**Kick-off: contest rover**

School and university robotics clubs want a ready-built machine for outdoor sample-return contests: a six-wheeled rover with a digging arm and a bin, driven by radio from the pictures it sends. Their members must be able to mend it with hand tools and a plain workshop. We expect to build two a year. Price is in the middle: it may cost more than a kit, but it can't carry tooling.

What it must do:

- Start inside a 1.5 m cube and weigh no more than 80 kg.
- Drive at 0.5 m/s on firm level ground, climb a 5-degree grass slope without a rest, and turn on the spot.
- Keep all wheels on the ground where the levels under them differ by 150 mm, and pass over 60 mm stones.
- Work for half an hour on a charge, in dry weather with dust and damp grass.
- Scoop from the ground 0.8 m ahead of the front tyres. The heaviest sample is 1 kg; most weigh far less.
- Bring back at least ten samples, kept apart, with the arm able to fill every compartment.
- Hold the arm still with the power off, also on a 10-degree side slope.
- Run its main supply from the clubs' sealed 12 V, 18 Ah batteries, each 181 x 167 x 76 mm.
- Carry an amber light that shows when it is live, and a stop control within a bystander's reach. Releasing the stop must not start anything.

We are a small builder of teaching robots. We have saws, drills, a lathe, a mill, sheet-metal and woodworking machines, welding and several kinds of printer. Our suppliers cast, mould, forge, extrude, cut, plate and anodise, and stock the usual motors, bearings, electronics and fasteners.

The designer's answer:

The contest's 80 kg sets most of my loads. Shared by six wheels it is 80 × 9.81 / 6 = 131 N each. I budget 69 kg, but size the running gear at 80. The arm, with its actuators, scoop and a 1 kg sample, comes to about 13 kg, centred some 0.65 m from its slewing axis. The worst moment is a bucket caught on a root while the rover tips on it.

**Six wheels that stay down**

Springs soft enough to follow 150 mm of ground would have a rate near 131 / 75 = 1.7 N/mm. Stretching the arm ahead puts 13 × 9.81 × 1.08 = 138 N m on the body, which moves about 70 N on to each front wheel. The nose would sink 40 mm just as the driver aims the scoop. So I use rockers and bogies without springs. The bogie swings ±30 degrees with its wheels about 450 mm apart, which covers 225 mm while the rocker stays level. The rockers swing ±20 degrees.

Something must hold the body at the mean angle of the two rockers. A see-saw bar linked 100 mm from the pivots would move ±34 mm, and the bin lies only 27 mm over the frame. Bevel gears between the rocker shafts fit under it, guard included. Two idlers share the load. Each shaft carries half of the 138 N m over about 350 mm. A 3/4 inch steel hexagon winds up by about 1 degree; a 1/2 inch one would wind up five times as much.

For turning on the spot, skid steering would drag four corner wheels sideways: 4 × 0.6 × 131 N × 0.5 m = 157 N m. The motors give 180 N × 0.55 m = 99 N m for long. So the corner wheels steer. They need about 45 degrees in front and 40 behind, and have 60. A ball turntable carries the load, and a 7:1 planetary set only turns it. The motor's 1.67 N m becomes 10.5 at stall after losses, against about 4 for a heavily loaded tyre on grass.

Each 200 mm pneumatic wheel runs between two bearings in a riveted cage, with its gearmotor in line inboard. At 100:1 the motor gives 3 N m for long and 7.2 at stall, so the six pull 180 and 432 N. The same motor at 20:1 would stall at 86 N. Grass at 5 degrees, with a rolling coefficient of 0.11, takes 677 × (0.087 + 0.11) = 133 N at 69 kg and 155 at 80, where six motors of 2.5 N m would give only 150.

**An arm that reaches ahead and behind**

The samples lie in front and the bin fills the back, so the arm slews ±180 degrees at the nose. A fixed arm would leave the bin in its own way. The boom is 1,007 mm from pivot to pivot and the stick 671. With the boom at its lowest and the stick 56 degrees down, the lip touches the ground 1.2 m from the slew axis. The tyres end 85 mm ahead of that axis.

Lifting takes 13 × 9.81 × 0.76 = 97 N m at the boom's foot, far beyond a geared motor like the wheels'. A lead-screw actuator acting 162 mm from the pivot needs 600 N and gives 900 for long. Its screw also holds without current. The stick has the same type. Bucket and jaw have small printed actuators, good for 75 N for long and 200 at most.

The slew uses a smaller motor of the wheels' type at 7.2 V with a 12/128-tooth set, 10.7:1, for 34 N m at stall. Its gears would run back on a slope, so it has a spring brake: 0.03 N m × 100 × 10.7 = 32 N m at the arm. A 10-degree slope asks for 13 × 9.81 × 0.174 × 0.65 = 14.

The bin's three curved dividers are bent about the slew axis. With two straight ones they make twelve cells, and one arm pose serves a whole row. With the arm ahead, the bin tips by hand on to a prop and opens the electronics tray.

**Where a caught bucket goes**

Each of the two beams under the turret then carries about 200 N m. Strap and tie lie 52.8 mm apart, so four bolts take 200 / 0.0528 / 4 = 950 N each. Short tails carry the beams on behind the front tube. A front leg's root sees about 183 N m. Two 4 mm plates, 29.8 mm deep there, give 155 MPa, which 6061-T6 stands. It needs a 15 mm bend radius in that temper. The lighter bogie plates are 3 mm 5052, which bends tighter.

**Made two at a time**

Nothing here earns a mould or a die. Frame, legs and cages are scored 6061 tube, 25.4 mm square or 25.4 x 50.8, sawn and drilled in jigs. Gussets of 2 mm 5052 are cut by laser and riveted. Welding would soften the thin tube, and a club can drill out a rivet. Bolts that clamp across a tube run in crush tubes or through printed plugs. Plugs, wedges, most spacers and housings are printed in ABS, because their odd angles cost nothing there. Planets, slew ring and lead screws are sintered from nylon; the small suns are bought in steel. Deck, boom cheeks, stick and bin are plywood.

I buy the wheels, motors, large actuators, turntables, bevels, bearings, cameras and most of the electronics. Six wheels at 5.8 A draw 35 A, and their brakes 1.5 A. One 18 Ah battery gives perhaps half its capacity at that rate, under 20 minutes, so two hang in parallel under the frame. A 7.2 V pack feeds the steering, slew and scoop.

The stop button drops a contactor that cuts the drives and shorts the 12 V panel, so the motors brake and the wheels' spring brakes close. The contactor holds itself in, so only the reset button restores power. Nine cables reach the arm near the slew axis through a smooth liner. The steered wheels' cables hang in loops. Where a cable crosses an edge without a grommet, it runs in braided sleeving, tied at both ends, which isn't in the model yet.

Assembly starts at the differential and works outward: ribs, side tubes, frame, tray and batteries, then the legs with their cages. The bare chassis can drive before deck, arm and bin go on, if the stop box is wired up beside it. The slew's gear plate stays slack until the ring runs freely through its range.

**Check**

- **80 kg:** missed by calculation. The budget is 69 kg, but the drawn pieces add up to about 79. The cables aren't in that sum and weigh about 2, so the rover comes out about 1 over. At least that much must come off, first from the bin's 9 mm plywood walls, before it is weighed. The wheels' motors and brakes take 6 × (0.38 + 0.09) = 2.8 of the total.
- **1.5 m cube:** met by calculation, if the arm starts slewed 31 degrees off straight back, with the bucket beside the bin. Straight back, the rover is 1,360 wide and 1,370 high but 1,630 long, as the bucket hangs behind the bin. I chose reach over length. The deck ends 256 ahead of the slew axis, so the bucket, 206 wide, reaches 1,630 - 256 = 1,374 from it. Slewed, the length is 256 + 1,374 × cos 31° + 103 × sin 31° = 1,487 and the width 680 + 1,374 × sin 31° + 103 × cos 31° = 1,476. With 13 mm to spare, the first rover is to be measured.
- **Speed:** met by calculation: 63 rpm × π × 0.2 m / 60 = 0.66 m/s unloaded, about 0.6 m/s on firm ground.
- **Grass slope:** met by calculation, and still to be tested. At the full 80 kg it takes 155 N, and the wheels give 6 × 3 / 0.1 = 180 N for long.
- **Turning on the spot:** met in angle, 45 of 60 degrees, and in pull: rolling on grass takes 80 × 9.81 × 0.11 = 86 N of the 180.
- **Uneven ground:** met; 150 mm at the worst wheel takes about 28 of the bogie's 30 degrees.
- **Stones:** met in clearance, with 79 mm under the bearing plates against 60. That a wheel climbs such a stone isn't shown; the push and grip it needs have to be worked out.
- **Half an hour:** to be tested; at the wheels' full 36 A, brakes included, I expect about 30 minutes, and on level ground more. The electronics add about 2 A, and boom and stick 30 A each while they work, so the charge for a whole contest run has to be summed first.
- **Reach:** met, 1.1 m ahead of the tyres.
- **1 kg sample:** met, with 600 N of the boom actuator's 900 and about 60 of the bucket actuator's 75.
- **Ten samples:** not shown yet. There are twelve cells, but only nine without the nearest row. The arm's pose over that row has to be worked out, and reaching it is to be tested.
- **Arm held without power:** met for the slew, 32 N m against 14, and for boom and stick, whose screws lock themselves. Bucket and jaw have steeper screws and are to be tested; if they run back, their 8 mm lead must be cut.
- **Batteries, light, stop and reset:** met for the batteries, with cradles for 181 x 167 x 76 mm, and for stop and reset, 645 mm above the ground at the rear. The light falls short: it hangs on the 7.2 V pack, and with that flat the 12 V panel can be live and the lamp dark. It must be fed from the panel.
- **Pictures:** two cameras are fitted; the view is to be tested.
- **Dust and damp:** to be tested. The bearings have only their shields, and must give way to sealed ones if grit gets in.
- **Mending by the club:** met for tube, sheet and screws; printed pieces need a printer, and sintered ones a supplier. For those it is missed, unless spares come with the rover; the clubs have yet to be asked.
- **Cost:** not costed. Bought parts and shop hours have to be priced before release.

Shorted motors only slow the rover, so all six wheel motors have the slew's spring brake, with a 12 V coil and closed by the stop: 6 × 0.03 × 100 / 0.1 = 180 N, against 80 × 9.81 × 0.174 = 137 N on 10 degrees. While the rover is live these brakes are open, so on a slope it then parks across the fall or with the bucket on the ground. The danger that it rolls away stays open until the brakes' coils get a switched feed, as the slew's has. A wheel that stalls for long trips its self-resetting 7.5 A fuse, as it draws 13.8 A, and its brake stays shut until the fuse resets.

design.py (build123d, millimetres) builds the pieces and their assembly, and ends with product, the parts list, where each made piece names the folder of its shop programs. Its other words: bodies: what moves as one, the first standing still; joins: how the copies of a body hold; joints: a tree, each at 0 in the pose drawn; stops: copies that meet at the end of a range; loops: pins that close a linkage; couples: gears, screws, belts and cables; rolls: how it runs on the floor; cables: drawn only; order: each copy with the way it comes from, and how far; show: about six seconds of the product at work; along: threaded on before the wire is fixed; digs: goes into the ground; yearly: how many are made in a year; spec: the ratings, loads, sizes and flows of such a product; drives: what moves each axis; tools: tool points with their payload. Part 1 of 6:

FILE: design.py
"""Six-wheel rocker-bogie rover with an excavator arm and a sample bin. x across, y to the rear, y = 0 on the rocker axis."""
from collections import defaultdict
from math import acos, asin, atan2, copysign, cos, degrees, hypot, pi, radians, sin, tan

from build123d import *


# ---------------------------------------------------------------- sizes
# Stock
GRID = 12.7  # hole pitch of tubes and gussets
TUBE, WIDE = 25.4, 50.8  # 1 x 1 and 1 x 2 inch scored tube
TUBE_WALL, WIDE_WALL = 1.2, 1.6
SCORE_WIDTH, SCORE_DEPTH = 1, 0.3
GUSSET, PLATE, BRACE = 2, 3, 2  # sheet thicknesses
HOLE = 4.2
CRUSH_TUBE, CRUSH_HOLE = (4.4, 6), 6.1  # bore and outside of the sleeve on a bolt that clamps across a tube, and its way in
HEX, BORE_PLAY = 12.7, 0.06  # 1/2 inch hex shaft, and the play of bought parts on a shaft
ROCKER_HEX = 19.05  # 3/4 inch: the stretched arm winds the rocker shafts up by 1 degree
PRINT_PLAY = 0.2  # a side, where a print slides into or over its mate
LEAD_IN = 0.8
COVER_SEAM = 0.8  # the groove where the lid of a bought unit meets its case
PILOT = {2.9: 2.3, 3.5: 2.8, 4: 3.2, 4.2: 3.3}  # pilot holes for thread-forming screws
BEARING_D, BEARING_WIDTH, BEARING_FLANGE, BEARING_PROUD = 28.575, 6.35, 1.6, 1.9  # FR8 flanged hex bearing; flange side to the inner ring's face
FR8_SIZE, FR12_SIZE = (BEARING_D, BEARING_WIDTH, 31.1, 20.1, HEX), (41.275, 9.5, 44.5, 28, ROCKER_HEX)  # outside, width in the seat, flange, inner ring, shaft
BEARING_SEAT, MAIN_SEAT = 28.56, 41.26  # M7 on them; more would take up their play
COLLAR_D, COLLAR_WIDTH = 22, 7
HUB_FLANGE, HUB_HEIGHT = 4, 7
ROCKER_HUB, BOGIE_HUB, COUPLING = (56, 41.3, ROCKER_HEX), (44, 31.75, HEX), (46, 36, ROCKER_HEX)  # outside diameter, bolt circle, shaft
END_WASHERS = {4: (4.3, 12, 1), 5: (5.3, 18, 1.2), 6: (6.4, 25, 1.6)}  # penny washers, by their screws
END_THREAD, TAP_RUN_OUT = 12, 3

# Corner braces: leg length, width, and the holes of each leg as (from the corner, across)
TALL_BRACE = (63.5, 38, [(45, 0), (22, -11), (22, 11)], [(51, -10), (51, 10), (16, -10), (16, 10)])
SHORT_BRACE = (38, 38, [(25.4, 0), (12.7, -11), (12.7, 11)], [(28, -10), (28, 10), (12.7, 0)])
NARROW_BRACE = (50.8, 16, [(38, 0), (16, 0)], [(41, 0), (16, 0)])
STUB_BRACE = (50.8, 16, [(25.4, 0), (12.7, 0)], NARROW_BRACE[3])
SMALL_BRACE = (25.4, 14, [(19, 0)], [(19, 0)])

# Wheel and cage, from the axle's middle; x points outboard
WHEEL_R, TYRE_WIDTH, RIM_R, WHEEL_HUB_WIDTH = 100, 50, 56, 44
TREAD_PITCHES, TREAD_DEPTH = 36, 2.5
CAGE_WIDTH, CAGE_LENGTH, TOP_RAIL_LENGTH = 127, 279.4, 101.6
RAIL_X = (CAGE_WIDTH - TUBE) / 2
CAGE_GAP = CAGE_WIDTH - 2 * TUBE
RAIL_Z, TOP_RAIL_Z = 27.7, 112.7
LID_Z = TOP_RAIL_Z + TUBE / 2
STRUT_ANGLE = 48
CAGE_END_Y = (CAGE_LENGTH - TUBE) / 2
GUSSET_TOE = 62  # where a side gusset's foot ends
BUMPER_DEPTH, BUMPER_CORNER, BUMPER_HEEL, BUMPER_NOSE = 28, 8, 10, 24
AXLE_IN, AXLE_OUT, AXLE_SCREWS = -60, 50, (-56.5, -51)
MOTOR_FACE_X, MOTOR_D, MOTOR_LENGTH, MOTOR_CAP = -66, 37, 87, 14
MOTOR_SCREWS = [(15.5 * cos(radians(a)), 15.5 * sin(radians(a))) for a in (0, 180, 240, 300)]  # 37 mm planetary gearmotor, M3 on a 31 circle about its shaft
MOTOR_BRAKE, SLEW_MOTOR_LENGTH = 24, 76  # the lengths of the spring brake behind a wheel's or the slew's motor, and of the slew's smaller motor
MOTOR_SHAFT, MOTOR_FLAT, MOTOR_THREAD = 6, 2.5, 6  # its D-shaft, from the axis to the flat; depth of the M3 holes
MOUNT_BOLT_Y, MOUNT_FLANGE = 25.4, 6

# Steering: 24 diametral pitch planetary set with a fixed carrier, 7:1
MODULE, BACKLASH, SHIFT = 25.4 / 24, 0.3, 0.3
SUN_TEETH, PLANET_TEETH, RING_TEETH, SUN_D = 12, 36, 84, 15
GEAR_FACE, GEAR_HUB = 12, 0.5
PLANET_R = MODULE * (SUN_TEETH + PLANET_TEETH) / 2
PLANET_ANGLES, POST_ANGLES, POST_R = (30, 150, 270), (210, 330), 33  # three planets
SENSOR_TEETH, SENSOR_ANGLE = 18, 90  # an idle pinion in the ring turns the potentiometer
CARRIER_R, LOWER_CARRIER, UPPER_CARRIER, CARRIER_GAP = 41, 4.4, 6, GEAR_FACE + 2 * GEAR_HUB
DISC_R, DISC_BORE_R, BASE_R, UPPER_DISC = 108, 57, 94, 3
DISC_WINDOW, DISC_PLAY = (-11, 27), 1.5  # the front disc's window along the leg, and its room round the leg's support and the carrier
KEY_HOLE, KEY_HOLE_ANGLE = 5, 135  # steered over each of the turntable's lower screws in turn, it lets a key through the upper disc
SUNK_HOLE = (4.5, 9)  # for a countersunk M4 screw
RING_POST, RING_HEIGHT, RING_OUT_R = 29, 18, 51
TURNTABLE_SIDE, TURNTABLE_HEIGHT, TURNTABLE_SHEET, TURNTABLE_BOLT_R = 150, 9.5, 1, 87.5  # 150 mm square turntable
DISC_TOP = WHEEL_R + LID_Z + 2 * GUSSET + RING_POST + TURNTABLE_HEIGHT + UPPER_DISC
CARRIER_TOP = -19  # from the upper disc's top, as are the next
GEAR_Z = CARRIER_TOP - UPPER_CARRIER - CARRIER_GAP + GEAR_HUB
FRONT_LEG_Z, REAR_LEG_Z, LEG_END, LEG_CAP = 37, 28, -33, -40  # a leg's axis over the disc's middle; its end and its cap's face
EAR_U, NARROW_U, TALL_U, SHORT_U = 7, -19, 46, 70  # bolts and braces along the leg
SUPPORT_BACK, WINDOW_WIDTH, WINDOW_LENGTH, WINDOW_R = 38, 36, 72, 5
BOX_MOTOR, ENCODER_CAP = (50, 25, 36), 26  # the boxed 7.2 V gearmotor
BOX_SCREW, BOX_SHAFT, BOX_BORE = 16, 3.2, 3.25  # gears slide on its square shaft
STEERING_SHAFT, SCOOP_SHAFT = UPPER_CARRIER + GEAR_HUB + GEAR_FACE, 14.5  # the square shaft's lengths
POT_D, POT_HEIGHT, POT_THREAD, POT_BUSH, POT_SHAFT, POT_SHAFT_LENGTH, POT_PANEL = 22, 18.6, 8, 5.5, 6, 18, 3  # ten-turn potentiometer
POT_NUT, PANEL_NUT = (POT_THREAD, 11, 2.2), (22, 27, 5)  # thread, across flats, thickness

# Rocker and bogie. A leg is (y of its kink from the pivot, heading from +y toward +x, rise, gap from kink to tube)
PIVOT_Z, ROCKER_X, BOGIE_X = 404, 376, 450
FRONT_LEG, FRONT_RUN = (-36, 157, -9.5, 14), 414
TAIL_LEG, TAIL_RUN = (38, 0, -19, 6), 260
MIDDLE_LEG, MIDDLE_RUN = (-36, 145, -4, 19), 190
REAR_LEG, REAR_RUN = (33, 20, 7, 13), 262
ROCKER_DROP = PIVOT_Z - DISC_TOP - FRONT_LEG_Z + FRONT_RUN * tan(radians(FRONT_LEG[2]))  # kinks under the pivot
BOGIE_Y, BOGIE_Z = TAIL_LEG[0] + TAIL_RUN, PIVOT_Z - ROCKER_DROP + TAIL_RUN * tan(radians(TAIL_LEG[2]))
BOGIE_DROP = BOGIE_Z - DISC_TOP - REAR_LEG_Z + REAR_RUN * tan(radians(REAR_LEG[2]))
CORNER_LEGS = {True: (FRONT_LEG, ROCKER_DROP, FRONT_RUN, FRONT_LEG_Z), False: (REAR_LEG, BOGIE_DROP, REAR_RUN, REAR_LEG_Z)}  # front or not
TAIL_LENGTH = TAIL_RUN / cos(radians(TAIL_LEG[2]))
# A bridge's side plates: thickness, inside bend radius, and how far a flap's root reaches under its leg.
# A front leg's root carries 183 N m when the rover tips on a caught bucket: 150 MPa in 6061-T6
ROCKER_PLATE, BOGIE_PLATE = (4, 15, 4), (3, 3, 0)
ROCKER_HUMP = [(-26.5, -10), (-26.5, 14), (-12, 29), (14, 29), (29, 13), (34, -10)]
BOGIE_HUMP = [(-25, -6), (-22, 12), (-9, 23), (9, 23), (22, 12), (25, -6)]
FLAP_BOLTS, FLAP_LENGTH, PLUG_LENGTH = (GRID, 5 * GRID), 74, 72  # from the tube's end
TAIL_END, TAIL_NOSE_R, TAIL_PLATE_LENGTH, TAIL_BOLTS = 20, 20, 180, (-5 * GRID, -13 * GRID)  # from the bogie pivot
STIFFENER_FROM, STIFFENER_TO, STIFFENER_BOLTS = 40, 205, (90, 190)
STRAP_BOLTS, STRAP_DROP = (125, 200), 7
ROCKER_SWING, BOGIE_SWING, STOP_R, STOP_PIN_D, STOP_THICK = 20, 30, 30, 10, 5  # stop forks
STOP_SLEEVE = (6.4, 9)  # round the bearing blocks' bolts in the side tube
FOOT_CAP, CAP, TIE_SEAT = 6, 4, 28  # the last: the middle leg's tie bolt has its head so far above the lid
CLIP_STATIONS, CLIP_DROP, CLIP_THICK = (3.5 * TUBE, 9.5 * TUBE), 21, 3

# Body frame
FRAME_WIDTH, FRAME_FRONT, FRAME_REAR = 660.4, -152.4, 508
FRAME_TOP, FRAME_BOTTOM = PIVOT_Z + WIDE / 2, PIVOT_Z - WIDE / 2
SIDE_X, FRONT_Y, REAR_Y = (FRAME_WIDTH - TUBE) / 2, FRAME_FRONT + TUBE / 2, FRAME_REAR - TUBE / 2
BAY_Y, RIB_X, BEARER_X, WIRE_HOLE_X = 50.8, 50.8, 200, 245
BAY = BAY_Y - TUBE / 2
CORNER_LEG, TEE_BAR, TEE_STEM = 50.8, 36, 50
CORNER_RIVETS = [(GRID, 0), (3 * GRID, 0), (0, 2 * GRID), (0, 3.5 * GRID)]
TEE_RIVETS = [(0, -2 * GRID), (0, 2 * GRID), (2 * GRID, 0), (3.3 * GRID, 0)]
BEVEL_MODULE, BEVEL_TEETH, BEVEL_FACE, BEVEL_TOE, BEVEL_HUB_R = 3.5, 16, 12, 17, 18  # mitre gears: 125 MPa in the roots at 140 N m
SPIDER_D, THRUST = 12, (12.2, 24, 1.5)  # the pin that both idlers turn on, and the washer behind each
BEAM_FRONT, DECK_BEARER_REAR, BEARER_REAR = -485, -300, 660
DECK_Z, BIN_Z = FRAME_TOP + TUBE, FRAME_TOP + GUSSET + TUBE  # undersides of the deck and the bin, whose bearers lie on gussets
DECK_BEARER_BOLTS, STRAP_ON_BEAM, STRAP_ON_TAIL = (-470, -425, -360, -315), (-225, -205, -185, -165), (-115, -95, -75)
STRAP_END, HEAD_WAY = 9, 10  # a strap's end beyond its last bolt; the hole that lets a bolt's head and its key into a bearer
COUPLING_FROM, COUPLING_GAP = 228, 38
BLOCK, BLOCK_SIDE, BLOCK_TIES = 5, [(37, -25), (37, 14), (16, 42)], [(-10, 36), (10, 36)]  # bearing blocks: thickness, half the outline, bolts over the tube
BEARING_WAY, FORK_PLAY = 42, 0.5  # the first is the side tube's hole behind the blocks
GUARD_R, GUARD_WALL, GUARD_RIM_R, GUARD_PILOT = 41.5, 2, 36, 3.4

# Batteries and tray
BATTERY, BATTERY_LID = (181, 167, 76), 22  # 12 V 18 Ah, lying on its side
BATTERY_X, HANGER_X, BATTERY_POST = 126, (84, 168), (5, 8)
BATTERY_PAD, PAD_X = (90, 20, 13), 138  # keeps a battery off the rivets and nuts under the frame
BATTERY_TOP = FRAME_BOTTOM - BATTERY_PAD[2]
HANGER_Y = BAY_Y + TUBE / 2 + NARROW_BRACE[3][0][0]
BAR_HEIGHT, SADDLE_HEIGHT, SADDLE_SUNK = 14, 12, 4.6
PACK_X, PACK_Y, PACK_WIDTH = 335, 371, 60  # the 7.2 V pack: outer face, middle
PACK_MOUNT_LENGTH, PACK_BOLTS = 127, (-50, 50)
TRAY_FRONT, TRAY_THICK = 118, 3
TRAY_RIVETS = [(s * SIDE_X, y) for s in (1, -1) for y in (270, 460)] + [(x, REAR_Y) for x in (-260, -70, 70, 260)]
TRAY_RAIL, RAIL_RIVET_IN = (20, 2), 11  # an angle under the tray's free edge
RAIL_RIVETS = [(x, TRAY_FRONT + RAIL_RIVET_IN) for x in (-SIDE_X, -120, 120, SIDE_X)]
PWM_PLACES = [(x, y) for x in (-30, 245) for y in (280, 335, 390, 445)]
UNITS = {  # size, and where the copies stand on the tray
    "Controller": ((146, 143, 35), [(-175, 225)]), "Power panel": ((121, 193, 40), [(110, 370)]), "Motor controller": ((70, 48, 28), PWM_PLACES),
    "Wireless bridge": ((120, 80, 28), [(-225, 425)]), "Regulator": ((52, 56, 22), [(-115, 425)]), "Contactor": ((62, 44, 40), [(215, 165)]),
    "Breaker": ((75, 48, 36), [(125, 170)]), "Fuse holder": ((44, 32, 22), [(50, 215)])}
HUNG_UNITS = ("Breaker", "Fuse holder")  # under the tray, where a hand reaches them with the bin on
BOARD_SIZE, BOARD_AT, BOARD_POST = (120, 72), (-36, 215), 6
BOARD_HOLES = [(a * 55, b * 31) for a in (1, -1) for b in (1, -1)]
RACK_AT, DRIVER, DRIVER_PITCH = (-30, 150), (9, 44, 18), 13
RACK_FLOOR, RACK_HEIGHT, RACK_TOP = 3, 14, 25
HEADERS = {  # the middles of the board's plugs
    "driver": [(DRIVER_PITCH * k, -29) for k in range(-3, 4)], "sensor": [(12 * k - 14, -15) for k in range(-3, 4)], "encoder": [(14 * k - 42, 31) for k in range(6)],
    "lamp": [(26, 19)], "brake": [(40, 19)], "port": [(-14, 18)], "supply": [(50, -4)]}

# Turret
TURRET_Y, PLY = -432, 12
DECK_TOP = DECK_Z + PLY
DECK_R, DECK_FLANK, DECK_HOLE_R, DECK_GAP = 256, (263, 62), 112, 4
TURRET_R, TURRET_HOLE_R, SLEW_GAP = 165, 41, 12
RACE_OUT_R, RACE_SPLIT_R, RACE_IN_R, OUTER_BOLT_R, INNER_BOLT_R = 160, 143, 125, 152, 134  # ring turntable
TURRET_TOP = DECK_TOP + SLEW_GAP + PLY
RACE_SCREW, RACE_HOLE = 5, 5.1  # the close holes in the plywood centre the races
PLATE_RACE_HOLE = 5.5  # ISO 273 medium, for the screws that pass through slew plate and deck into the inner race
SLEW_MODULE, SLEW_PLANET_TEETH, SLEW_RING_TEETH, SLEW_RING_R, SLEW_LUG_R = 1.5, 58, 128, 103, 104.5  # 10.7:1
SLEW_PLANET_R, SLEW_FACE, SLEW_HUB = SLEW_MODULE * (SUN_TEETH + SLEW_PLANET_TEETH) / 2, 13, 3
SLEW_SENSOR_TEETH, SLEW_SENSOR_ANGLE, SLEW_SENSOR_FACE = 24, 25, 8
SLEW_PLATE, SLEW_PLATE_BOLTS = (132, 380), [(a * 50, b * 180) for a in (1, -1) for b in (1, -1)]
SLEW_POSTS, SLEW_POST, SLEW_WIRE_X, SLEW_WIRE_HOLE = [(-58, 0), (58, 0)], SLEW_HUB + SLEW_FACE + 0.6, 31, 22
# The arm's cables lean in through the carrier, and leave the turret near its axis, through a smooth liner whose lip stands between them and the braces
WIRE_KNEE, WIRE_LEAN, WIRE_NECK_X, CARRIER_WIRE_HOLE = 11, 40, 9.5, 19
LINER_BORE_R, LINER_LIP, LINER_FLANGE = 22, (3, 6), (3, 1.5)  # width and height of lip and flange
FOOT_RAIL_X, FOOT_RAIL_LENGTH, FOOT_BRACE_Y, FOOT_TIE_Y = 56.7, 279.4, 44, -104  # the last: a bolt inside each rail takes the arm's lift
DECK_ANGLE, DECK_ANGLE_LENGTH, DECK_ANGLE_HOLE = (25, 3), 90, 19
BOOM_FOOT, RAM_FOOT = (-542, 525), (-310, 525)  # pivots in the arm's plane, as (y, z)
PIVOT_D, PIVOT_HOLE, PIVOT_BUSH, BUSH_SEAT = 12, 12.1, (12.06, 14, 12), 14.1  # the pins of boom, stick, scoop and large actuators, and the bushes that turn on them

# Boom, from its foot
BOOM_TIP, BOOM_EYE, BOOM_END_R = (724, 700), (379, 559), 30
BOOM_RISE, BOOM_BACK, KNEE_R, THROAT, THROAT_R = 66, 16, 30, (334, 496), 220  # slopes of its front and its back; the inner corner
CHEEK, CHEEK_CHAMFER, CORE_WIDTH, CORE_DEPTH, CORE_WALL = 15, 2.5, 48, 44, 2.5
FRONT_SEAM, LONG_CORE, BACK_SEAM, SHORT_CORE = 150, 168, -112, 115  # first seam from the foot and from the tip; lengths of the segments
CORE_SCREW_IN, CORE_SCREW_Y = 22, 17
TRUNNION, BUSH, TRUNNION_PAD, TRUNNION_FOOT = (254, 633), (6.2, 10, 6), 2, (-25, 65)

# Large actuators, from the rear eye
RAM_BOX, RAM_BOX_HALF, RAM_TUBE, RAM_TUBE_END = (18, 66), 35, 38, 440
RAM_COVER, RAM_COVER_SCREWS = 4, [(12, 28), (76, 26)]  # the end plates of the belt box
RAM_MOTOR_Y, RAM_MOTOR_D, RAM_MOTOR_END, RAM_TOP = 52, 64, 180, 88
RAM_ROD_D, RAM_ROD_LENGTH, RAM_EYE_WIDTH, RAM_LUG_WIDTH, RAM_SHUT = 28, 408, 11, 24, 490
RAM_TRUNNION_X, BOOM_STROKE, STICK_STROKE = 136, 305, 152
CAMERA, CAMERA_PIVOT, CAMERA_RISE, CRADLE_PLATE = (175, 33, 30), (42, 127), 48, 7

# Stick, from its pivot and along it
STICK_ANGLE, STICK_LENGTH, ROCKER_PIVOT, HEEL = -41, 671, (583, 0), (-177, 13)
STICK_SIDE = [(-140, -3), (-40, -19), (300, -27), (STICK_LENGTH, -22), (STICK_LENGTH, 22), (-25, 60), (-130, 25)]
STICK_WINDOWS = [((100, 8), 100, 26), ((245, 8), 150, 32), ((485, 3), 130, 20)]  # in the middle layer: centre, length, width
HEEL_TONGUE, HEEL_HALF, HEEL_R = 30, 28, 16
BUCKET_RAM_AT, JAW_RAM_AT = (131, 77), (369, -51)

# Scoop, from the bucket's pivot
KNUCKLE, BUCKET_PIN, JAW_PIN = (79, 146), (197, -5), (-54, -59)
ROCKER_FACES, LINK_FACES, HINGE_FACES = (18.6, 43), (43.6, 62.4), (63, 80)
PIN_SUNK, PIN_POCKET = 10, 16  # for the heads and nuts of the pivot bolts, and their socket
SCOOP_PIN_SUNK, SCOOP_PIN_POCKET = 5, 19  # for the end screws of the pin that bucket and jaw turn on: 100 MPa in it when the lip meets a stone
BUCKET_HALF, BUCKET_CENTRE, BUCKET_R = 103, (126, -141), 127
BUCKET_WALL, BUCKET_SIDE = 4, 7  # the sides carry the finger joints
BUCKET_BROW, BUCKET_LIP, BUCKET_ARC, BUCKET_SEAMS = (69, -69), (71, -280), (85, -80), (45, -4, -80, 180)
FINGER, FINGER_PITCH, BUCKET_KEY, SEAM_R, GLUE_GAP = 4, 24, 10, 0.8, 0.2
JAW_OPEN, JAW_BACK, JAW_BACK_HALF, JAW_WALL = 30, (-79, -129), 70, 3.6
TOOTH_PITCH, TOOTH, TOOTH_ROOT, TOOTH_TIP, TOOTH_PLAY = 40, 12, (19, 8), (8, 2), 0.5  # wedges, with the width and height of root and tip, that fill the jaw's notches
YOKE_RECESS, YOKE_RECESS_AT = (20, 20, 8), (-44, -92)
JAW_RECESS, JAW_RECESS_AT = (30, 2.4, 28), 23  # in the middle of its back

# Small actuators, from the housing's rear end
SMALL_MODULE, NUT_TEETH, PINION_TEETH = 1.5, 20, 32
SMALL_MOTOR_Y = SMALL_MODULE * (NUT_TEETH + PINION_TEETH) / 2
SMALL_TUBE_D, SMALL_BORE, SMALL_SOCKET, SMALL_SLEEVE = 28, 17.5, 14, 80
SMALL_WALL, SMALL_CHAMBER, SMALL_NOSE, NUT_END = (135, 139), 153, 178, 170
SWITCH_LUG, SLEEVE_RIB = (10, 22), (18, 8, 3)  # a lug's size and the height of its eye; length, height and thickness of the ribs beside the motor
SCREW_D, SCREW_ROOT, SCREW_LEAD = 16, 12, 8  # two starts
CORE_ROD, CORE_END = 6, 12  # a steel rod in the bucket's long screw keeps it from buckling, and ends so far from the eye
PINION_FACE, PINION_HUB, INSERT = 11.6, 1.6, (6.35, 10)  # the last: a square steel insert, across and long
BUCKET_TUBE, JAW_TUBE = 165, 35  # from the trunnion to the housing
BUCKET_STROKE, JAW_STROKE = (-110, 50), (-30, 41)  # the jaw meets the lip before its stroke ends
LIFTED = {"boom ram": 130}  # the scoop stands clear of the bin
RAISED = {**LIFTED, "bucket ram": -60}

# Bin: the right half of its outside, from the front
BIN_CORNERS = [(112, -164), (270, -333), (436, -184), (390, 682), (112, 740)]
BIN_WALL, BIN_HEIGHT, FLOOR, FLOOR_SEAM = 9, 229, 9, 163
FLOOR_TOP = BIN_Z + FLOOR
POCKET_DEPTH, POCKET_R = 4.5, 10  # in the floor's underside, clear of bearers, walls and seam
FLOOR_POCKETS = {  # as ((x, x), (y, y)), for the front and the rear panel
    False: [((-183, 183), (-110, 148)), *[((s * 217, s * 396), (-190, 148)) for s in (1, -1)]],
    True: [((-183, 183), (178, 700)), *[((s * 217, s * 372), (178, 660)) for s in (1, -1)]]}
DIVIDER_X, DIVIDER, ARC_DIVIDER, ARC_RADII = 110, 3, 3, (493, 722, 950)
BIN_BRACE_Z, BIN_BRACE_LEG, BIN_BRACE_HOLE = (20, 156), 28, 20
HINGE_X, HINGE_LENGTH, HINGE_LEAF, HINGE_SHEET, KNUCKLE_D, HINGE_PIN = 57, 76, 38, 2, 6.4, 3
HINGE_AXIS = KNUCKLE_D / 2 + 0.1  # ahead of the bin and above the deck
PROP_LENGTH, PROP_SWING, PROP_TIP_R, PROP_PLAY = 180, 112, 6, 0.2  # stands past centre under the tipped bin
STOP_WALL, STOP_BOX_DROP, STOP_BOX_DEPTH, STOP_BOX_BOLT = 5, 50, 52, 52  # the stop button faces the rear, just under the bin's rim
STOP_X, RESET_X, BUTTON_BACK = -20, 20, 36  # the two buttons on their box, and how far they reach into it
LAMP_Y, PANEL, PANEL_THREAD, PANEL_BUSH = -130, 7, PANEL_NUT[0], 14
LAMP_DUCT, DUCT_WALL, LAMP_LEAD_Y = (15, 14, 172), 2.4, BIN_CORNERS[0][1] + BIN_WALL + 6  # covers the lamp's lead on the inside of the front wall


# ---------------------------------------------------------------- modelling helpers
X, Y, Z = Vector(1, 0, 0), Vector(0, 1, 0), Vector(0, 0, 1)
FOOT = (Align.CENTER, Align.CENTER, Align.MIN)
BOTH = (1, -1)
SUB = Mode.SUBTRACT


def polar(r, angle, centre=(0, 0)):
    return (centre[0] + r * cos(radians(angle)), centre[1] + r * sin(radians(angle)))


def run(first, pitch, count):
    return [first + k * pitch for k in range(count)]


def centred(pitch, count):
    return run(-pitch * (count - 1) / 2, pitch, count)


def point(place, p):
    """Where the point p of a placed piece lies."""
    return (place * Pos(*p)).position


def seen_from(place, p):
    """The point p in the coordinates of a placed piece."""
    return point(place.inverse(), p)


def frame(origin, x_dir=X, z_dir=Z):
    return Location(Plane(tuple(origin), x_dir=x_dir, z_dir=z_dir))


def facing(origin, way):
    return Location(Plane(tuple(origin), z_dir=way))


def rods(d, points, way, length, mode=Mode.ADD):
    with Locations(*[facing(p, way) for p in points]):
        Cylinder(d / 2, length, align=FOOT, mode=mode)


def holes(d, points, way, depth):
    rods(d, points, way, depth, SUB)


def sleeved_holes(points, way, across, wall):
    """For bolts that clamp across a tube: the wall that is entered first lets a crush tube in."""
    holes(HOLE, points, way, across)
    holes(CRUSH_HOLE, points, way, wall)


def block(xs, ys, zs, mode=Mode.ADD):
    with Locations((min(xs), min(ys), min(zs))):
        Box(abs(xs[1] - xs[0]), abs(ys[1] - ys[0]), abs(zs[1] - zs[0]), align=Align.MIN, mode=mode)


def outline(points, radius=0):
    """A polygon, counter-clockwise whichever way it is given, with rounded corners."""
    points = [tuple(p) for p in points]
    if sum(a[0] * b[1] - a[1] * b[0] for a, b in zip(points, points[1:] + points[:1])) < 0:
        points.reverse()
    with BuildSketch() as sketch:
        Polygon(*points, align=None)
        if radius:
            fillet(sketch.vertices(), radius)
    return sketch.sketch


def circles(d, points):
    with Locations(*points):
        Circle(d / 2, mode=SUB)


def hexagon(across):
    with BuildSketch() as sketch:
        RegularPolygon(across / 2, 6, major_radius=False)
    return sketch.sketch


def turned(profile, mode=Mode.ADD):
    """Revolves (radius, z) points about z."""
    revolve(Plane.XZ * outline(profile), Axis.Z, mode=mode)


def scored_outline(width, height):
    """The tube's outside, with a score line on every grid line of each face."""
    corners, points = [Vector(-width / 2, -height / 2), Vector(width / 2, -height / 2), Vector(width / 2, height / 2), Vector(-width / 2, height / 2)], []
    for a, b in zip(corners, corners[1:] + corners[:1]):
        along = (b - a).normalized()
        points.append(a)
        for s in run(GRID, GRID, round((b - a).length / GRID) - 1):
            points += [a + along * (s - SCORE_WIDTH / 2), a + along * s + Z.cross(along) * SCORE_DEPTH, a + along * (s + SCORE_WIDTH / 2)]
    return [(p.X, p.Y) for p in points]


def wall_of(width, height):
    return TUBE_WALL if width == height else WIDE_WALL


def tube(x0, x1, width=TUBE, height=TUBE):
    """Scored tube along x."""
    wall = wall_of(width, height)
    with BuildSketch() as section:
        add(outline(scored_outline(width, height)))
        Rectangle(width - 2 * wall, height - 2 * wall, mode=SUB)
    extrude(Plane.YZ.offset(x0) * section.sketch, x1 - x0)


def angle_bar(size, wall, length):
    """Along y, with its heel on the axis and its legs along x and z."""
    extrude(Plane.XZ * outline([(0, 0), (size, 0), (size, wall), (wall, wall), (wall, size), (0, size)]), length / 2, both=True)


def plug(place, length, width=WIDE, height=TUBE):
    """A printed plug along x that slides into a tube's end."""
    inset = 2 * (wall_of(width, height) + PRINT_PLAY)
    with BuildPart() as peg:
        Box(length, width - inset, height - inset, align=(Align.MIN, Align.CENTER, Align.CENTER))
        chamfer(peg.faces().sort_by(Axis.X)[-1].edges(), LEAD_IN)
    add(place * peg.part)


def gear_outline(module, teeth, shift=0.0, backlash=BACKLASH, tip=1.0, root=1.25):
    """Involute teeth of 20 degrees, one of them on +x."""
    pitch_r, pressure = module * teeth / 2, radians(20)
    base_r, tip_r, root_r = pitch_r * cos(pressure), pitch_r + module * (tip + shift), pitch_r - module * (root - shift)
    thick = module * (pi / 2 + 2 * shift * tan(pressure)) - backlash / 2

    def half(r):
        roll = acos(min(base_r / r, 1))
        return degrees(thick / (2 * pitch_r) + tan(pressure) - pressure - tan(roll) + roll)

    flank = (root_r, (max(root_r, base_r) + tip_r) / 2, tip_r)
    with BuildSketch() as sketch:
        with BuildLine():
            edges = []
            for angle in run(0, 360 / teeth, teeth):
                up, down = [polar(r, angle - half(r)) for r in flank], [polar(r, angle + half(r)) for r in flank[::-1]]
                edges += [Edge.make_three_point_arc(*up), Edge.make_line(up[-1], down[0]), Edge.make_three_point_arc(*down),
                          Edge.make_line(down[-1], polar(root_r, angle + 360 / teeth - half(root_r)))]
            add(edges)
        make_face()
    return sketch.sketch


def ring_gaps(teeth, module=MODULE):
    """What is cut out of a ring gear; its roots leave the planets room to run off centre."""
    return gear_outline(module, teeth, -SHIFT, -BACKLASH, tip=1.45, root=0.85)


# ---------------------------------------------------------------- standard parts
NUT = {3: (5.5, 2.4, 4), 4: (7, 3.2, 5), 6: (10, 5.2, 7)}  # ISO 10511: across flats, hexagon, overall
BUTTON = {3: (5.7, 1.65, 2), 4: (7.6, 2.2, 2.5), 5: (9.5, 2.75, 3), 6: (10.5, 3.3, 4)}  # ISO 7380: head, height, key
WASHER = {4: (4.3, 9, 0.8), 6: (6.4, 12, 1.6)}  # ISO 7089


def make_button_screw(d, length):
    head, height, key = BUTTON[d]
    with BuildPart() as screw:
        turned([(0, -length), (0.39 * d, -length), (d / 2, 0.11 * d - length), (d / 2, 0), (head / 2, 0), (head / 2, 0.2 * height), (0.42 * head, 0.55 * height), (0.2 * head, height), (0, height)])
        extrude(Plane.XY.offset(height) * hexagon(key), -0.55 * height, mode=SUB)
    return screw.part


def make_cap_screw(d, length):
    head = {4: 7, 6: 10}[d]
    with BuildPart() as screw:
        turned([(0, -length), (0.4 * d, -length), (d / 2, 0.1 * d - length), (d / 2, 0), (head / 2, 0), (head / 2, 0.9 * d), (0.45 * head, d), (0, d)])
        extrude(Plane.XY.offset(d) * hexagon(0.8 * d), -0.55 * d, mode=SUB)
    return screw.part


def make_sunk_screw(d, length):
    head = 1.12 * d
    with BuildPart() as screw:
        turned([(0, -length), (0.4 * d, -length), (d / 2, 0.1 * d - length), (d / 2, d / 2 - head), (head, 0), (0, 0)])
        extrude(hexagon(BUTTON[d][2]), -0.4 * d, mode=SUB)
    return screw.part


def make_set_screw(d, length):
    with BuildPart() as screw:
        turned([(0, -length), (0.39 * d, -length), (d / 2, 0.12 * d - length), (d / 2, 0), (0, 0)])
        extrude(hexagon(d / 2), -0.39 * length, mode=SUB)
    return screw.part


def make_threaded_rod(d, length):
    with BuildPart() as rod:
        turned([(0, -length), (0.39 * d, -length), (d / 2, 0.12 * d - length), (d / 2, 0), (0, 0)])
    return rod.part


def make_tapping_screw(d, length):
    with BuildPart() as screw:
        turned([(0, -length), (0.1 * d, -length), (d / 2, 0.8 * d - length), (d / 2, 0), (0.95 * d, 0), (0.95 * d, 0.48 * d), (0.63 * d, 0.83 * d), (0, 0.83 * d)])
    return screw.part


def make_wood_screw(d, length):
    with BuildPart() as screw:
        turned([(0, -length), (0.04 * d, -length), (d / 2, 1.2 * d - length), (d / 2, -d / 2), (d, 0), (0, 0)])
    return screw.part


def make_lock_nut(d):
    across, body, height = NUT[d]
    with BuildPart() as nut:
        extrude(hexagon(across), body)
        turned([(0, body), (0.47 * across, body), (0.4 * across, height), (0, height)])
        holes(d, [(0, 0, 0)], Z, height)
    return nut.part


def make_panel_nut(d, across, thick):
    with BuildPart() as nut:
        extrude(hexagon(across), thick)
        holes(d, [(0, 0, 0)], Z, thick)
    return nut.part


def make_washer(bore, outside, thick):
    with BuildPart() as washer:
        turned([(bore / 2, 0), (outside / 2, 0), (outside / 2, thick), (bore / 2, thick)])
    return washer.part


def make_grommet(hole, panel):
    """Its flange lies on z = 0; the lip springs out behind the panel."""
    r = hole / 2
    with BuildPart() as grommet:
        turned([(r - 2, 1.5), (r + 2, 1.5), (r + 2, 0), (r, 0), (r, -panel), (r + 0.8, -panel), (r - 0.5, -panel - 1.5), (r - 2, -panel - 1.5)])
    return grommet.part


def make_rivet(d, grip):
    head = [(0.875 * d, 0), (0.62 * d, 0.42 * d), (0, 0.6 * d)]
    with BuildPart() as rivet:
        turned([(d / 2, 0), *head, *[(r, -grip - z) for r, z in head[::-1]], (d / 2, -grip)])
    return rivet.part


def make_dowel(d, length):
    with BuildPart() as dowel:
        Cylinder(d / 2, length, align=FOOT)
        chamfer(dowel.edges().filter_by(GeomType.CIRCLE), d / 10)
    return dowel.part


def make_bearing_outer(size):
    """A flanged bearing: z = 0 is the face that the flange lies on."""
    d, width, flange, inner, _ = size
    with BuildPart() as ring:
        turned([(inner / 2 + 0.05, -width), (d / 2 - 0.4, -width), (d / 2, 0.4 - width), (d / 2, 0), (flange / 2, 0), (flange / 2, BEARING_FLANGE), (inner / 2 + 0.05, BEARING_FLANGE)])
    return ring.part


def make_bearing_inner(size):
    _, width, _, inner, shaft = size
    with BuildPart() as ring:
        rods(inner, [(0, 0, -width)], Z, width + BEARING_PROUD)
        extrude(hexagon(shaft + BORE_PLAY), 10, both=True, mode=SUB)
    return ring.part


def make_hex_collar(d=COLLAR_D, shaft=HEX, bolts=()):
    with BuildPart() as collar:
        Cylinder(d / 2, COLLAR_WIDTH, align=FOOT)
        chamfer(collar.edges().filter_by(GeomType.CIRCLE), 1)
        extrude(hexagon(shaft + BORE_PLAY), COLLAR_WIDTH, mode=SUB)
        holes(4, [(0, 0, COLLAR_WIDTH / 2)], -Y, d / 2)
        if bolts:
            holes(HOLE, [(*p, 0) for p in bolts], Z, COLLAR_WIDTH)
    return collar.part


def make_coupling_flange():
    # The rocker's shaft runs through the coupling in one piece, and the flanges serve as its collars
    return make_hex_collar(COUPLING[0], ROCKER_HEX, hub_bolts(COUPLING))


def hub_bolts(hub, count=3):
    return [polar(hub[1] / 2, a) for a in run(90, 360 / count, count)]


def shaft_way(shaft):
    """A round hole that clears a hexagon's corners."""
    return round(shaft / cos(radians(30)) + 1.3)


def make_hub(hub):
    boss = shaft_way(hub[2]) / 2 + 3
    with BuildPart() as part:
        turned([(0, 0), (hub[0] / 2, 0), (hub[0] / 2, HUB_FLANGE - 0.6), (hub[0] / 2 - 0.6, HUB_FLANGE), (boss, HUB_FLANGE), (boss - 1, HUB_HEIGHT), (0, HUB_HEIGHT)])
        extrude(hexagon(hub[2] + BORE_PLAY), HUB_HEIGHT, mode=SUB)
        holes(HOLE, [(*p, 0) for p in hub_bolts(hub, 6)], Z, HUB_FLANGE)
    return part.part


def make_hex_spacer(length, shaft=HEX):
    with BuildPart() as spacer:
        Cylinder(shaft_way(shaft) / 2 + 1.5, length, align=FOOT)
        extrude(hexagon(shaft + 2 * PRINT_PLAY), length, mode=SUB)
        chamfer(spacer.edges().group_by(Axis.Z)[-1], 0.4)
    return spacer.part


def make_spacer(bore, d, length):
    with BuildPart() as spacer:
        Cylinder(d / 2, length, align=FOOT)
        holes(bore, [(0, 0, 0)], Z, length)
        chamfer(spacer.edges().group_by(Axis.Z)[-1], 0.4)
    return spacer.part


def make_brace(brace, end_r=0):
    """A corner brace: the upright's back lies on x = 0, the foot on z = 0 and runs along +x."""
    leg, width, upright, foot = brace
    height = min(leg, upright[0][0] + GRID)
    with BuildPart() as part:
        with BuildSketch(Plane.XZ) as section:
            add(outline([(0, 0), (leg, 0), (leg, BRACE), (BRACE, BRACE), (BRACE, height), (0, height)]))
            fillet(section.vertices().sort_by_distance((0, 0, 0))[1], BRACE)
            fillet(section.vertices().sort_by_distance((0, 0, 0))[0], 2 * BRACE)
        extrude(amount=width / 2, both=True)
        if end_r:
            fillet(part.edges().filter_by(Axis.Z).group_by(Axis.X)[-1] + part.edges().filter_by(Axis.X).group_by(Axis.Z)[-1], end_r)
        holes(HOLE, [(0, y, z) for z, y in upright], X, BRACE)
        holes(HOLE, [(x, y, 0) for x, y in foot], Z, BRACE)
    return part.part


def foot_holes(brace, place):
    """The holes of a placed brace's foot, on its top face."""
    return [point(place, (x, y, BRACE)) for x, y in brace[3]]


def upright_hole(brace, place):
    return point(place, (BRACE, 0, brace[2][0][0]))


# ---------------------------------------------------------------- wheel cage
RAIL_HOLES = centred(GRID, 22)
STRUT_HOLES = run(GRID, GRID, 6)
STRUT_TOP = polar(TUBE / 2, 90 - STRUT_ANGLE, (TOP_RAIL_LENGTH / 2, TOP_RAIL_Z - TUBE / 2))  # middle of the strut's square end, as (y, z)
STRUT_LENGTH = (STRUT_TOP[1] - RAIL_Z - TUBE / 2) / sin(radians(STRUT_ANGLE))
GUSSET_TOP_HOLES = [(y, TOP_RAIL_Z) for y in run(GRID / 2, GRID, 4)]
GUSSET_STRUT_HOLES = [polar(s, -STRUT_ANGLE, STRUT_TOP) for s in STRUT_HOLES]
GUSSET_RAIL_HOLES = [(y, RAIL_Z) for y in RAIL_HOLES[-6:]]
GUSSET_RIVETS = [GUSSET_TOP_HOLES[2], GUSSET_STRUT_HOLES[0], GUSSET_STRUT_HOLES[4], GUSSET_RAIL_HOLES[1], GUSSET_RAIL_HOLES[4]]
LID_RIVETS = [(a * RAIL_X, b * TUBE) for a in BOTH for b in BOTH] + [(a * TUBE, b * RAIL_X) for a in BOTH for b in BOTH]
BEARING_PLATE_RIVETS = [(y, RAIL_Z) for y in centred(GRID, 4)]
BEARING_SEAT_X = CAGE_GAP / 2 - PLATE
AXLE_SPACER = BEARING_SEAT_X - BEARING_PROUD - WHEEL_HUB_WIDTH / 2 - 0.1
LID_BOLTS = [(-RAIL_X, -3.5 * GRID), (-RAIL_X, 0)]  # where the middle leg is bolted through the inner top rail


def make_cage_rail():
    with BuildPart() as rail:
        tube(-CAGE_LENGTH / 2, CAGE_LENGTH / 2)
        holes(HOLE, [(x, TUBE / 2, 0) for x in RAIL_HOLES], -Y, TUBE)
        sleeved_holes([(s * MOUNT_BOLT_Y, 0, -TUBE / 2) for s in BOTH], Z, TUBE, TUBE_WALL)
        holes(HOLE, [(s * CAGE_END_Y, 0, -TUBE / 2) for s in BOTH], Z, TUBE_WALL)
    return rail.part


def make_cage_top_rail():
    with BuildPart() as rail:
        tube(-TOP_RAIL_LENGTH / 2, TOP_RAIL_LENGTH / 2)
        holes(HOLE, [(x, TUBE / 2, 0) for x in centred(GRID, 8)], -Y, TUBE)
        holes(HOLE, [(s * TUBE, 0, TUBE / 2) for s in BOTH], -Z, TUBE)
        sleeved_holes([(s * LID_BOLTS[0][1], 0, TUBE / 2) for s in (1, 0, -1)], -Z, TUBE, TUBE_WALL)
    return rail.part


def make_cage_strut():
    """Square at the top, mitred where it stands on the rail."""
    with BuildPart() as strut:
        tube(0, STRUT_LENGTH + TUBE)
        split(bisect_by=Plane((STRUT_LENGTH, 0, 0), z_dir=(-sin(radians(STRUT_ANGLE)), 0, cos(radians(STRUT_ANGLE)))))
        holes(HOLE, [(x, TUBE / 2, 0) for x in STRUT_HOLES], -Y, TUBE)
    return strut.part


def make_cage_cross_tube():
    with BuildPart() as cross:
        tube(-CAGE_GAP / 2, CAGE_GAP / 2)
        holes(HOLE, [(0, 0, TUBE / 2)], -Z, TUBE)
        sleeved_holes([(s * TUBE, 0, -TUBE / 2) for s in BOTH], Z, TUBE, TUBE_WALL)
        holes(4.5, [(s * TUBE, TUBE / 2, 0) for s in BOTH], -Y, TUBE_WALL)
        holes(8.5, [(s * TUBE, -TUBE / 2, 0) for s in BOTH], Y, TUBE_WALL)  # lets the heads of the bumper's screws in
    return cross.part


def make_cage_gusset():
    """Half of a cage's side: top rail, strut and the rail's end."""
    lean, foot, sill = tan(radians(STRUT_ANGLE)), RAIL_Z - TUBE / 2, RAIL_Z + TUBE / 2
    shoulder, under = polar(TUBE / 2, 90 - STRUT_ANGLE, STRUT_TOP), TOP_RAIL_Z - TUBE / 2
    with BuildPart() as gusset:
        with BuildSketch():
            add(outline([(0.2, LID_Z), (shoulder[0] - (LID_Z - shoulder[1]) / lean, LID_Z), (CAGE_LENGTH / 2, shoulder[1] - (CAGE_LENGTH / 2 - shoulder[0]) * lean),
                         (CAGE_LENGTH / 2, foot), (GUSSET_TOE, foot), (GUSSET_TOE, sill), (TOP_RAIL_LENGTH / 2 + (under - sill) / lean, sill), (TOP_RAIL_LENGTH / 2, under), (0.2, under)], 1.5))
            circles(HOLE, GUSSET_TOP_HOLES + GUSSET_STRUT_HOLES + GUSSET_RAIL_HOLES)
        extrude(amount=GUSSET / 2, both=True)
    return gusset.part


def make_cage_end_strap():
    with BuildPart() as strap:
        with BuildSketch():
            RectangleRounded(CAGE_WIDTH, TUBE, 2)
            circles(HOLE, [(x, 0) for x in centred(TUBE, 5)])
        extrude(amount=GUSSET)
    return strap.part


def make_cage_lid():
    """The lid of a middle cage; it is turned over for the left one."""
    edge = [(s * RAIL_X, y) for s in BOTH for y in centred(GRID, 9)] + [(x, s * RAIL_X) for s in BOTH for x in centred(GRID, 7)]
    bolts = [(p.X, p.Y) for p in middle_brace_feet()]
    with BuildPart() as lid:
        with BuildSketch():
            RectangleRounded(CAGE_WIDTH + 2 * GUSSET, CAGE_WIDTH, 2)
            add(outline([(-20, -CAGE_GAP / 2), (CAGE_GAP / 2, -CAGE_GAP / 2), (CAGE_GAP / 2, CAGE_GAP / 2), (-20, CAGE_GAP / 2)], 3), mode=SUB)
            circles(HOLE, bolts + [p for p in edge if all(hypot(p[0] - x, p[1] - y) > 8 for x, y in bolts)])
        extrude(amount=GUSSET / 2, both=True)
    return lid.part


def make_bearing_plate():
    with BuildPart() as plate:
        with BuildSketch():
            add(outline([(-28, RAIL_Z + TUBE / 2), (-28, 8), (-15, -21), (15, -21), (28, 8), (28, RAIL_Z + TUBE / 2)], 5))
            circles(BEARING_SEAT, [(0, 0)])
            circles(HOLE, BEARING_PLATE_RIVETS)
        extrude(amount=PLATE)
    return plate.part

def make_bumper():
    """Its back lies on y = 0, its top on z = 0; the underside ramps back, and a facet takes each upper corner off."""
    half = CAGE_WIDTH / 2 + GUSSET
    with BuildPart() as bumper:
        with BuildSketch():
            with BuildLine():
                Polyline((-half, BUMPER_CORNER), (-half, 0), (half, 0), (half, BUMPER_CORNER))
                ThreePointArc((half, BUMPER_CORNER), (0, BUMPER_DEPTH), (-half, BUMPER_CORNER))
            make_face()
        extrude(amount=-TUBE)
        extrude(Plane.YZ * outline([(BUMPER_HEEL, -TUBE), (BUMPER_DEPTH + 1, -TUBE), (BUMPER_DEPTH + 1, -2)]), half, both=True, mode=SUB)
        for s in BOTH:
            a, b, c = Vector(s * half, 2, 0), Vector(s * BUMPER_NOSE, BUMPER_DEPTH - 2, 0), Vector(s * half, BUMPER_CORNER + 2, -TUBE)
            split(bisect_by=Plane(a, z_dir=s * (b - a).cross(c - a)))
        holes(PILOT[4.2], [(s * TUBE, 0, -TUBE / 2) for s in BOTH], Y, 14)
    return bumper.part


def make_tyre():
    """8 inch pneumatic tyre with a diamond tread, about z."""
    section_r = TYRE_WIDTH / 2
    middle_r = WHEEL_R - TREAD_DEPTH - section_r
    with BuildPart() as tyre:
        Torus(middle_r, section_r)
        Cylinder(RIM_R, TYRE_WIDTH, mode=SUB)
        knobs = [Rot(0, 0, (k + row % 2 / 2) * 360 / TREAD_PITCHES) * Pos(middle_r, 0, 0) * Rot(0, 90 + lean, 0) * Pos(0, 0, section_r - 2) * Rot(0, 0, 45)
                 for row, lean in enumerate(centred(21, 5)) for k in range(TREAD_PITCHES)]
        with Locations(*knobs):
            Box(8.5, 8.5, TREAD_DEPTH + 2, align=FOOT)
    return tyre.part


def make_wheel_hub():
    """The wheel's two-part plastic rim with its hex bore."""
    half = WHEEL_HUB_WIDTH / 2
    side = [(0, half), (13, half), (16, 6), (RIM_R - 8, 6), (RIM_R - 4, 20), (RIM_R, 20)]
    with BuildPart() as hub:
        turned(side + [(r, -z) for r, z in side[::-1]])
        extrude(hexagon(HEX + BORE_PLAY), half, both=True, mode=SUB)
        with PolarLocations(32, 6):
            Box(36, 4, 30)
        holes(14, [(*polar(35, a), -half) for a in run(30, 60, 6)], Z, 2 * half)
    return hub.part


def make_axle():
    """Along z; bored for the motor's shaft, with two set screws on its flat."""
    with BuildPart() as axle:
        extrude(Plane.XY.offset(AXLE_IN) * hexagon(HEX), AXLE_OUT - AXLE_IN)
        shaft_chamfers(AXLE_IN, AXLE_OUT)
        holes(MOTOR_SHAFT, [(0, 0, AXLE_IN)], Z, 18)
        holes(4, [(0, -HEX / 2, x) for x in AXLE_SCREWS], Y, HEX / 2)
    return axle.part


def shaft_chamfers(z0, z1, shaft=HEX):
    """Turns the hexagon's corners off at both ends."""
    revolve(Plane.XZ * outline([(0, z0), (shaft / 2 - 0.5, z0), (shaft / 2 + 2, z0 + 2.5), (shaft / 2 + 2, z1 - 2.5), (shaft / 2 - 0.5, z1), (0, z1)]), Axis.Z, mode=Mode.INTERSECT)


def make_wheel_motor(length=MOTOR_LENGTH):
    """37 mm planetary gearmotor: its face lies on z = 0, its body below."""
    with BuildPart() as motor:
        turned([(3.05, -4), (3.05, 4), (6, 4), (6, 0), (MOTOR_D / 2, 0), (MOTOR_D / 2, -22), (MOTOR_D / 2 - 0.8, -22), (MOTOR_D / 2 - 0.8, -23), (MOTOR_D / 2, -23),
                (MOTOR_D / 2, -length), (0, -length), (0, -4)])
        holes(3, [(*p, 0) for p in MOTOR_SCREWS], -Z, MOTOR_THREAD)
    return motor.part


def make_wheel_encoder():
    with BuildPart() as cap:
        rods(MOTOR_D, [(0, 0, -MOTOR_LENGTH)], -Z, MOTOR_CAP)
        chamfer(cap.edges().sort_by(Axis.Z)[0], 1)
        block((-20, 20), (9, 20), (-MOTOR_LENGTH - MOTOR_CAP, -MOTOR_LENGTH - MOTOR_CAP + 6), SUB)  # the plug's step
    return cap.part


def make_motor_brake(length):
    """On the back of a motor of that length; a wheel's encoder lies between them."""
    with BuildPart() as brake:
        rods(MOTOR_D, [(0, 0, -length)], -Z, MOTOR_BRAKE)
        chamfer(brake.edges().filter_by(GeomType.CIRCLE), 1)
    return brake.part


def make_wheel_motor_shaft():
    with BuildPart() as shaft:
        rods(MOTOR_SHAFT - 0.02, [(0, 0, -4)], Z, 24)
        block((-3, 3), (-3, -MOTOR_FLAT), (6, 20), SUB)
    return shaft.part


def make_wheel_motor_mount():
    """The motor's face lies on z = 0; y is up, and the flange is bolted under the cage's rail."""
    top, reach = RAIL_Z - TUBE / 2, -MOTOR_FACE_X - CAGE_GAP / 2 - 4
    with BuildPart() as mount:
        with BuildSketch():
            add(outline([(-23, top), (-23, -8), (-13, -20), (13, -20), (23, -8), (23, top)], 2))
            circles(12.3, [(0, 0)])
            circles(3.3, MOTOR_SCREWS)
        extrude(amount=4)
        for s in BOTH:
            block((s * 17, s * (MOUNT_BOLT_Y + 7)), (top - MOUNT_FLANGE, top), (0, reach))
            extrude(Plane.YZ.offset(s * 19) * outline([(-7, 4), (top, 4), (top, reach), (top - MOUNT_FLANGE, reach)]), s * 2)
        holes(4.4, [(s * MOUNT_BOLT_Y, top, -MOTOR_FACE_X - RAIL_X) for s in BOTH], -Y, MOUNT_FLANGE)
    return mount.part


# ---------------------------------------------------------------- steering: x runs along the leg toward the body, z = 0 on the upper disc
TURNTABLE_BOLTS = [polar(TURNTABLE_BOLT_R, a) for a in run(0, 90, 4)]
CARRIER_POSTS = [polar(POST_R, a) for a in POST_ANGLES]
PLANET_PINS = [polar(PLANET_R, a) for a in PLANET_ANGLES]
SENSOR_AT = polar(MODULE * (RING_TEETH - SENSOR_TEETH) / 2, SENSOR_ANGLE)
BOX_SCREWS = [(s * BOX_SCREW, 0) for s in BOTH]


def disc_braces(front):
    """(name, brace, place) of the braces on an upper disc."""
    name, wide, at = ("Tall brace", TALL_BRACE, TALL_U) if front else ("Short brace", SHORT_BRACE, SHORT_U)
    return [*[(name, wide, frame((at, s * WIDE / 2, 0), s * Y)) for s in BOTH],
            *[(*(("Narrow brace", NARROW_BRACE) if front else ("Stub brace", STUB_BRACE)), frame((NARROW_U, s * WIDE / 2, 0), s * Y)) for s in BOTH],
            ("Short brace", SHORT_BRACE, frame((LEG_CAP, 0, 0), -X))]


def disc_screws(front):
    """In each hole of a brace's foot that lies outside the turntable's bore."""
    return [p for _, brace, place in disc_braces(front) for p in foot_holes(brace, place) if p.length > DISC_BORE_R + 5]


def leg_over_disc(front):
    """The leg's axis, x toward the body."""
    leg, _, _, height = CORNER_LEGS[front]
    return Pos(0, 0, height) * Rot(0, leg[2], 0)


def leg_bolts(front):
    """The cross bolts of wide braces, narrow braces and ears, on the leg's middle plane."""
    braces = disc_braces(front)
    return [*[Vector(p.X, 0, p.Z) for p in (upright_hole(*braces[k][1:]) for k in (0, 2))], point(leg_over_disc(front), (EAR_U, 0, 0))]


def make_steering_base():
    """The round lid of a corner cage."""
    with BuildPart() as base:
        with BuildSketch():
            Circle(BASE_R)
            circles(HOLE, LID_RIVETS + TURNTABLE_BOLTS)
        extrude(amount=GUSSET)
    return base.part


def make_lower_disc():
    with BuildPart() as disc:
        with BuildSketch():
            Circle(DISC_R)
            Circle(DISC_BORE_R + 6, mode=SUB)
            circles(HOLE, TURNTABLE_BOLTS)
        extrude(amount=GUSSET)
    return disc.part


def make_upper_disc(front):
    """The braces' screws are sunk in its underside, where the turntable lies."""
    with BuildPart() as disc:
        with BuildSketch():
            Circle(DISC_R)
            Circle(CARRIER_R + DISC_PLAY if front else DISC_BORE_R, mode=SUB)
            if front:
                for (x0, x1), y in ((DISC_WINDOW, DISC_BORE_R), ((LEG_CAP - DISC_PLAY, SUPPORT_BACK + DISC_PLAY), WIDE / 2 + DISC_PLAY)):
                    add(outline([(x0, -y), (x1, -y), (x1, y), (x0, y)], 2), mode=SUB)
            circles(HOLE, TURNTABLE_BOLTS)
            circles(KEY_HOLE, [polar(TURNTABLE_BOLT_R, KEY_HOLE_ANGLE)])
        extrude(amount=-UPPER_DISC)
        with Locations(*[facing((p.X, p.Y, -UPPER_DISC), -Z) for p in disc_screws(front)]):
            CounterSinkHole(SUNK_HOLE[0] / 2, SUNK_HOLE[1] / 2, UPPER_DISC, 90)
    return disc.part


def make_turntable_plate():
    """One of the two pressed plates of a square ball turntable; the race rises to the middle. The screws' heads lie between the plates, and pass each other by 3."""
    with BuildPart() as plate:
        with BuildSketch():
            RectangleRounded(TURNTABLE_SIDE, TURNTABLE_SIDE, 8, rotation=45)
            Circle(60, mode=SUB)
            circles(HOLE, TURNTABLE_BOLTS)
        extrude(amount=TURNTABLE_SHEET)
        turned([(62, TURNTABLE_SHEET), (74, TURNTABLE_SHEET), (71, TURNTABLE_HEIGHT / 2), (65, TURNTABLE_HEIGHT / 2)])
    return plate.part


def make_steering_ring():
    """The ring gear, with the four spacers that carry the lower disc. Under its teeth a plain bore centres it on the lower carrier."""
    with BuildPart() as ring:
        Cylinder(RING_OUT_R, RING_HEIGHT, align=FOOT)
        with PolarLocations(0, 2, angular_range=180):
            Box(2 * TURNTABLE_BOLT_R, 12, 5, align=FOOT)
        rods(13, [(*p, 0) for p in TURNTABLE_BOLTS], Z, RING_POST)
        extrude(Plane.XY.offset(RING_HEIGHT) * ring_gaps(RING_TEETH), -GEAR_FACE - GEAR_HUB, mode=SUB)
        holes(2 * CARRIER_R + 0.6, [(0, 0, 0)], Z, RING_HEIGHT)
        holes(4.4, [(*p, 0) for p in TURNTABLE_BOLTS], Z, RING_POST)
    return ring.part


def make_sun():
    """Steel, for the motor's stall torque on so small a square."""
    with BuildPart() as sun:
        extrude(gear_outline(MODULE, SUN_TEETH, SHIFT, tip=(SUN_D / MODULE - SUN_TEETH) / 2 - SHIFT), GEAR_FACE)
        Box(BOX_BORE, BOX_BORE, GEAR_FACE, align=FOOT, mode=SUB)
    return sun.part


def d_bore(d, height):
    """A shaft or bore with a flat, 0.75 of its diameter across."""
    with BuildPart() as shaft:
        Cylinder(d / 2, height, align=FOOT)
        block((d / 4, d), (-d, d), (0, height), SUB)
    return shaft.part


def make_planet(teeth, pin=None, module=MODULE, face=GEAR_FACE, hub=GEAR_HUB):
    """The hub points down and runs on the carrier. Without a pin it is a sensor's pinion, keyed to the potentiometer's shaft."""
    with BuildPart() as planet:
        extrude(gear_outline(module, teeth, -SHIFT), face)
        rods(12, [(0, 0, 0)], -Z, hub)
        if teeth > PLANET_TEETH:
            holes(22, [(*polar(0.29 * module * teeth, a), 0) for a in run(0, 72, 5)], Z, face)
        if pin:
            holes(pin + 0.3, [(0, 0, -hub)], Z, face + hub)
        else:
            add(Pos(0, 0, -hub) * d_bore(POT_SHAFT + 0.1, face + hub), mode=SUB)
    return planet.part


def make_lower_carrier():
    with BuildPart() as carrier:
        Cylinder(CARRIER_R, LOWER_CARRIER, align=FOOT)
        rods(11, [(*p, LOWER_CARRIER) for p in CARRIER_POSTS], Z, CARRIER_GAP)
        with Locations(*[facing((*p, 0), -Z) for p in CARRIER_POSTS]):
            CounterSinkHole(1.9, 3.6, LOWER_CARRIER + CARRIER_GAP, 90)
        holes(4.3, [(*p, LOWER_CARRIER) for p in PLANET_PINS], -Z, 3.2)
    return carrier.part


def make_upper_carrier():
    """Its top lies on z = 0 and carries the motor and the potentiometer."""
    with BuildPart() as carrier:
        rods(2 * CARRIER_R, [(0, 0, 0)], -Z, UPPER_CARRIER)
        holes(9, [(0, 0, 0)], -Z, UPPER_CARRIER)
        rods(POT_D, [(*SENSOR_AT, 0)], -Z, UPPER_CARRIER)
        holes(POT_THREAD + 0.2, [(*SENSOR_AT, 0)], -Z, UPPER_CARRIER)
        holes(16, [(*SENSOR_AT, -UPPER_CARRIER)], Z, UPPER_CARRIER - POT_PANEL)
        holes(3.8, [(*p, 0) for p in CARRIER_POSTS], -Z, UPPER_CARRIER)
        holes(3.3, [(*p, 0) for p in BOX_SCREWS], -Z, UPPER_CARRIER)
        holes(6.5, [(*p, -UPPER_CARRIER) for p in BOX_SCREWS], Z, 2)
        holes(4.3, [(*p, -UPPER_CARRIER) for p in PLANET_PINS], Z, 4.2)
    return carrier.part


def make_box_motor():
    """Boxed gearmotor: its face lies on z = 0, its body above."""
    with BuildPart() as motor:
        Box(*BOX_MOTOR, align=FOOT)
        fillet(motor.edges().filter_by(Axis.Z), 6)
        holes(7.1, [(0, 0, 0)], Z, 6)
        holes(3, [(*p, 0) for p in BOX_SCREWS], Z, 7)
    return motor.part


def make_box_motor_shaft(length):
    with BuildPart() as shaft:
        Cylinder(3.5, 6, align=FOOT)
        block((-BOX_SHAFT / 2, BOX_SHAFT / 2), (-BOX_SHAFT / 2, BOX_SHAFT / 2), (-length, 0))
    return shaft.part


def make_potentiometer():
    """Its face lies on z = 0, its body above; the threaded bush points down."""
    bore = POT_SHAFT / 2 + 0.03
    with BuildPart() as pot:
        turned([(bore, -POT_BUSH), (POT_THREAD / 2, -POT_BUSH), (POT_THREAD / 2, 0), (POT_D / 2, 0), (POT_D / 2, POT_HEIGHT - 1), (POT_D / 2 - 1, POT_HEIGHT), (0, POT_HEIGHT), (0, 3), (bore, 3)])
    return pot.part
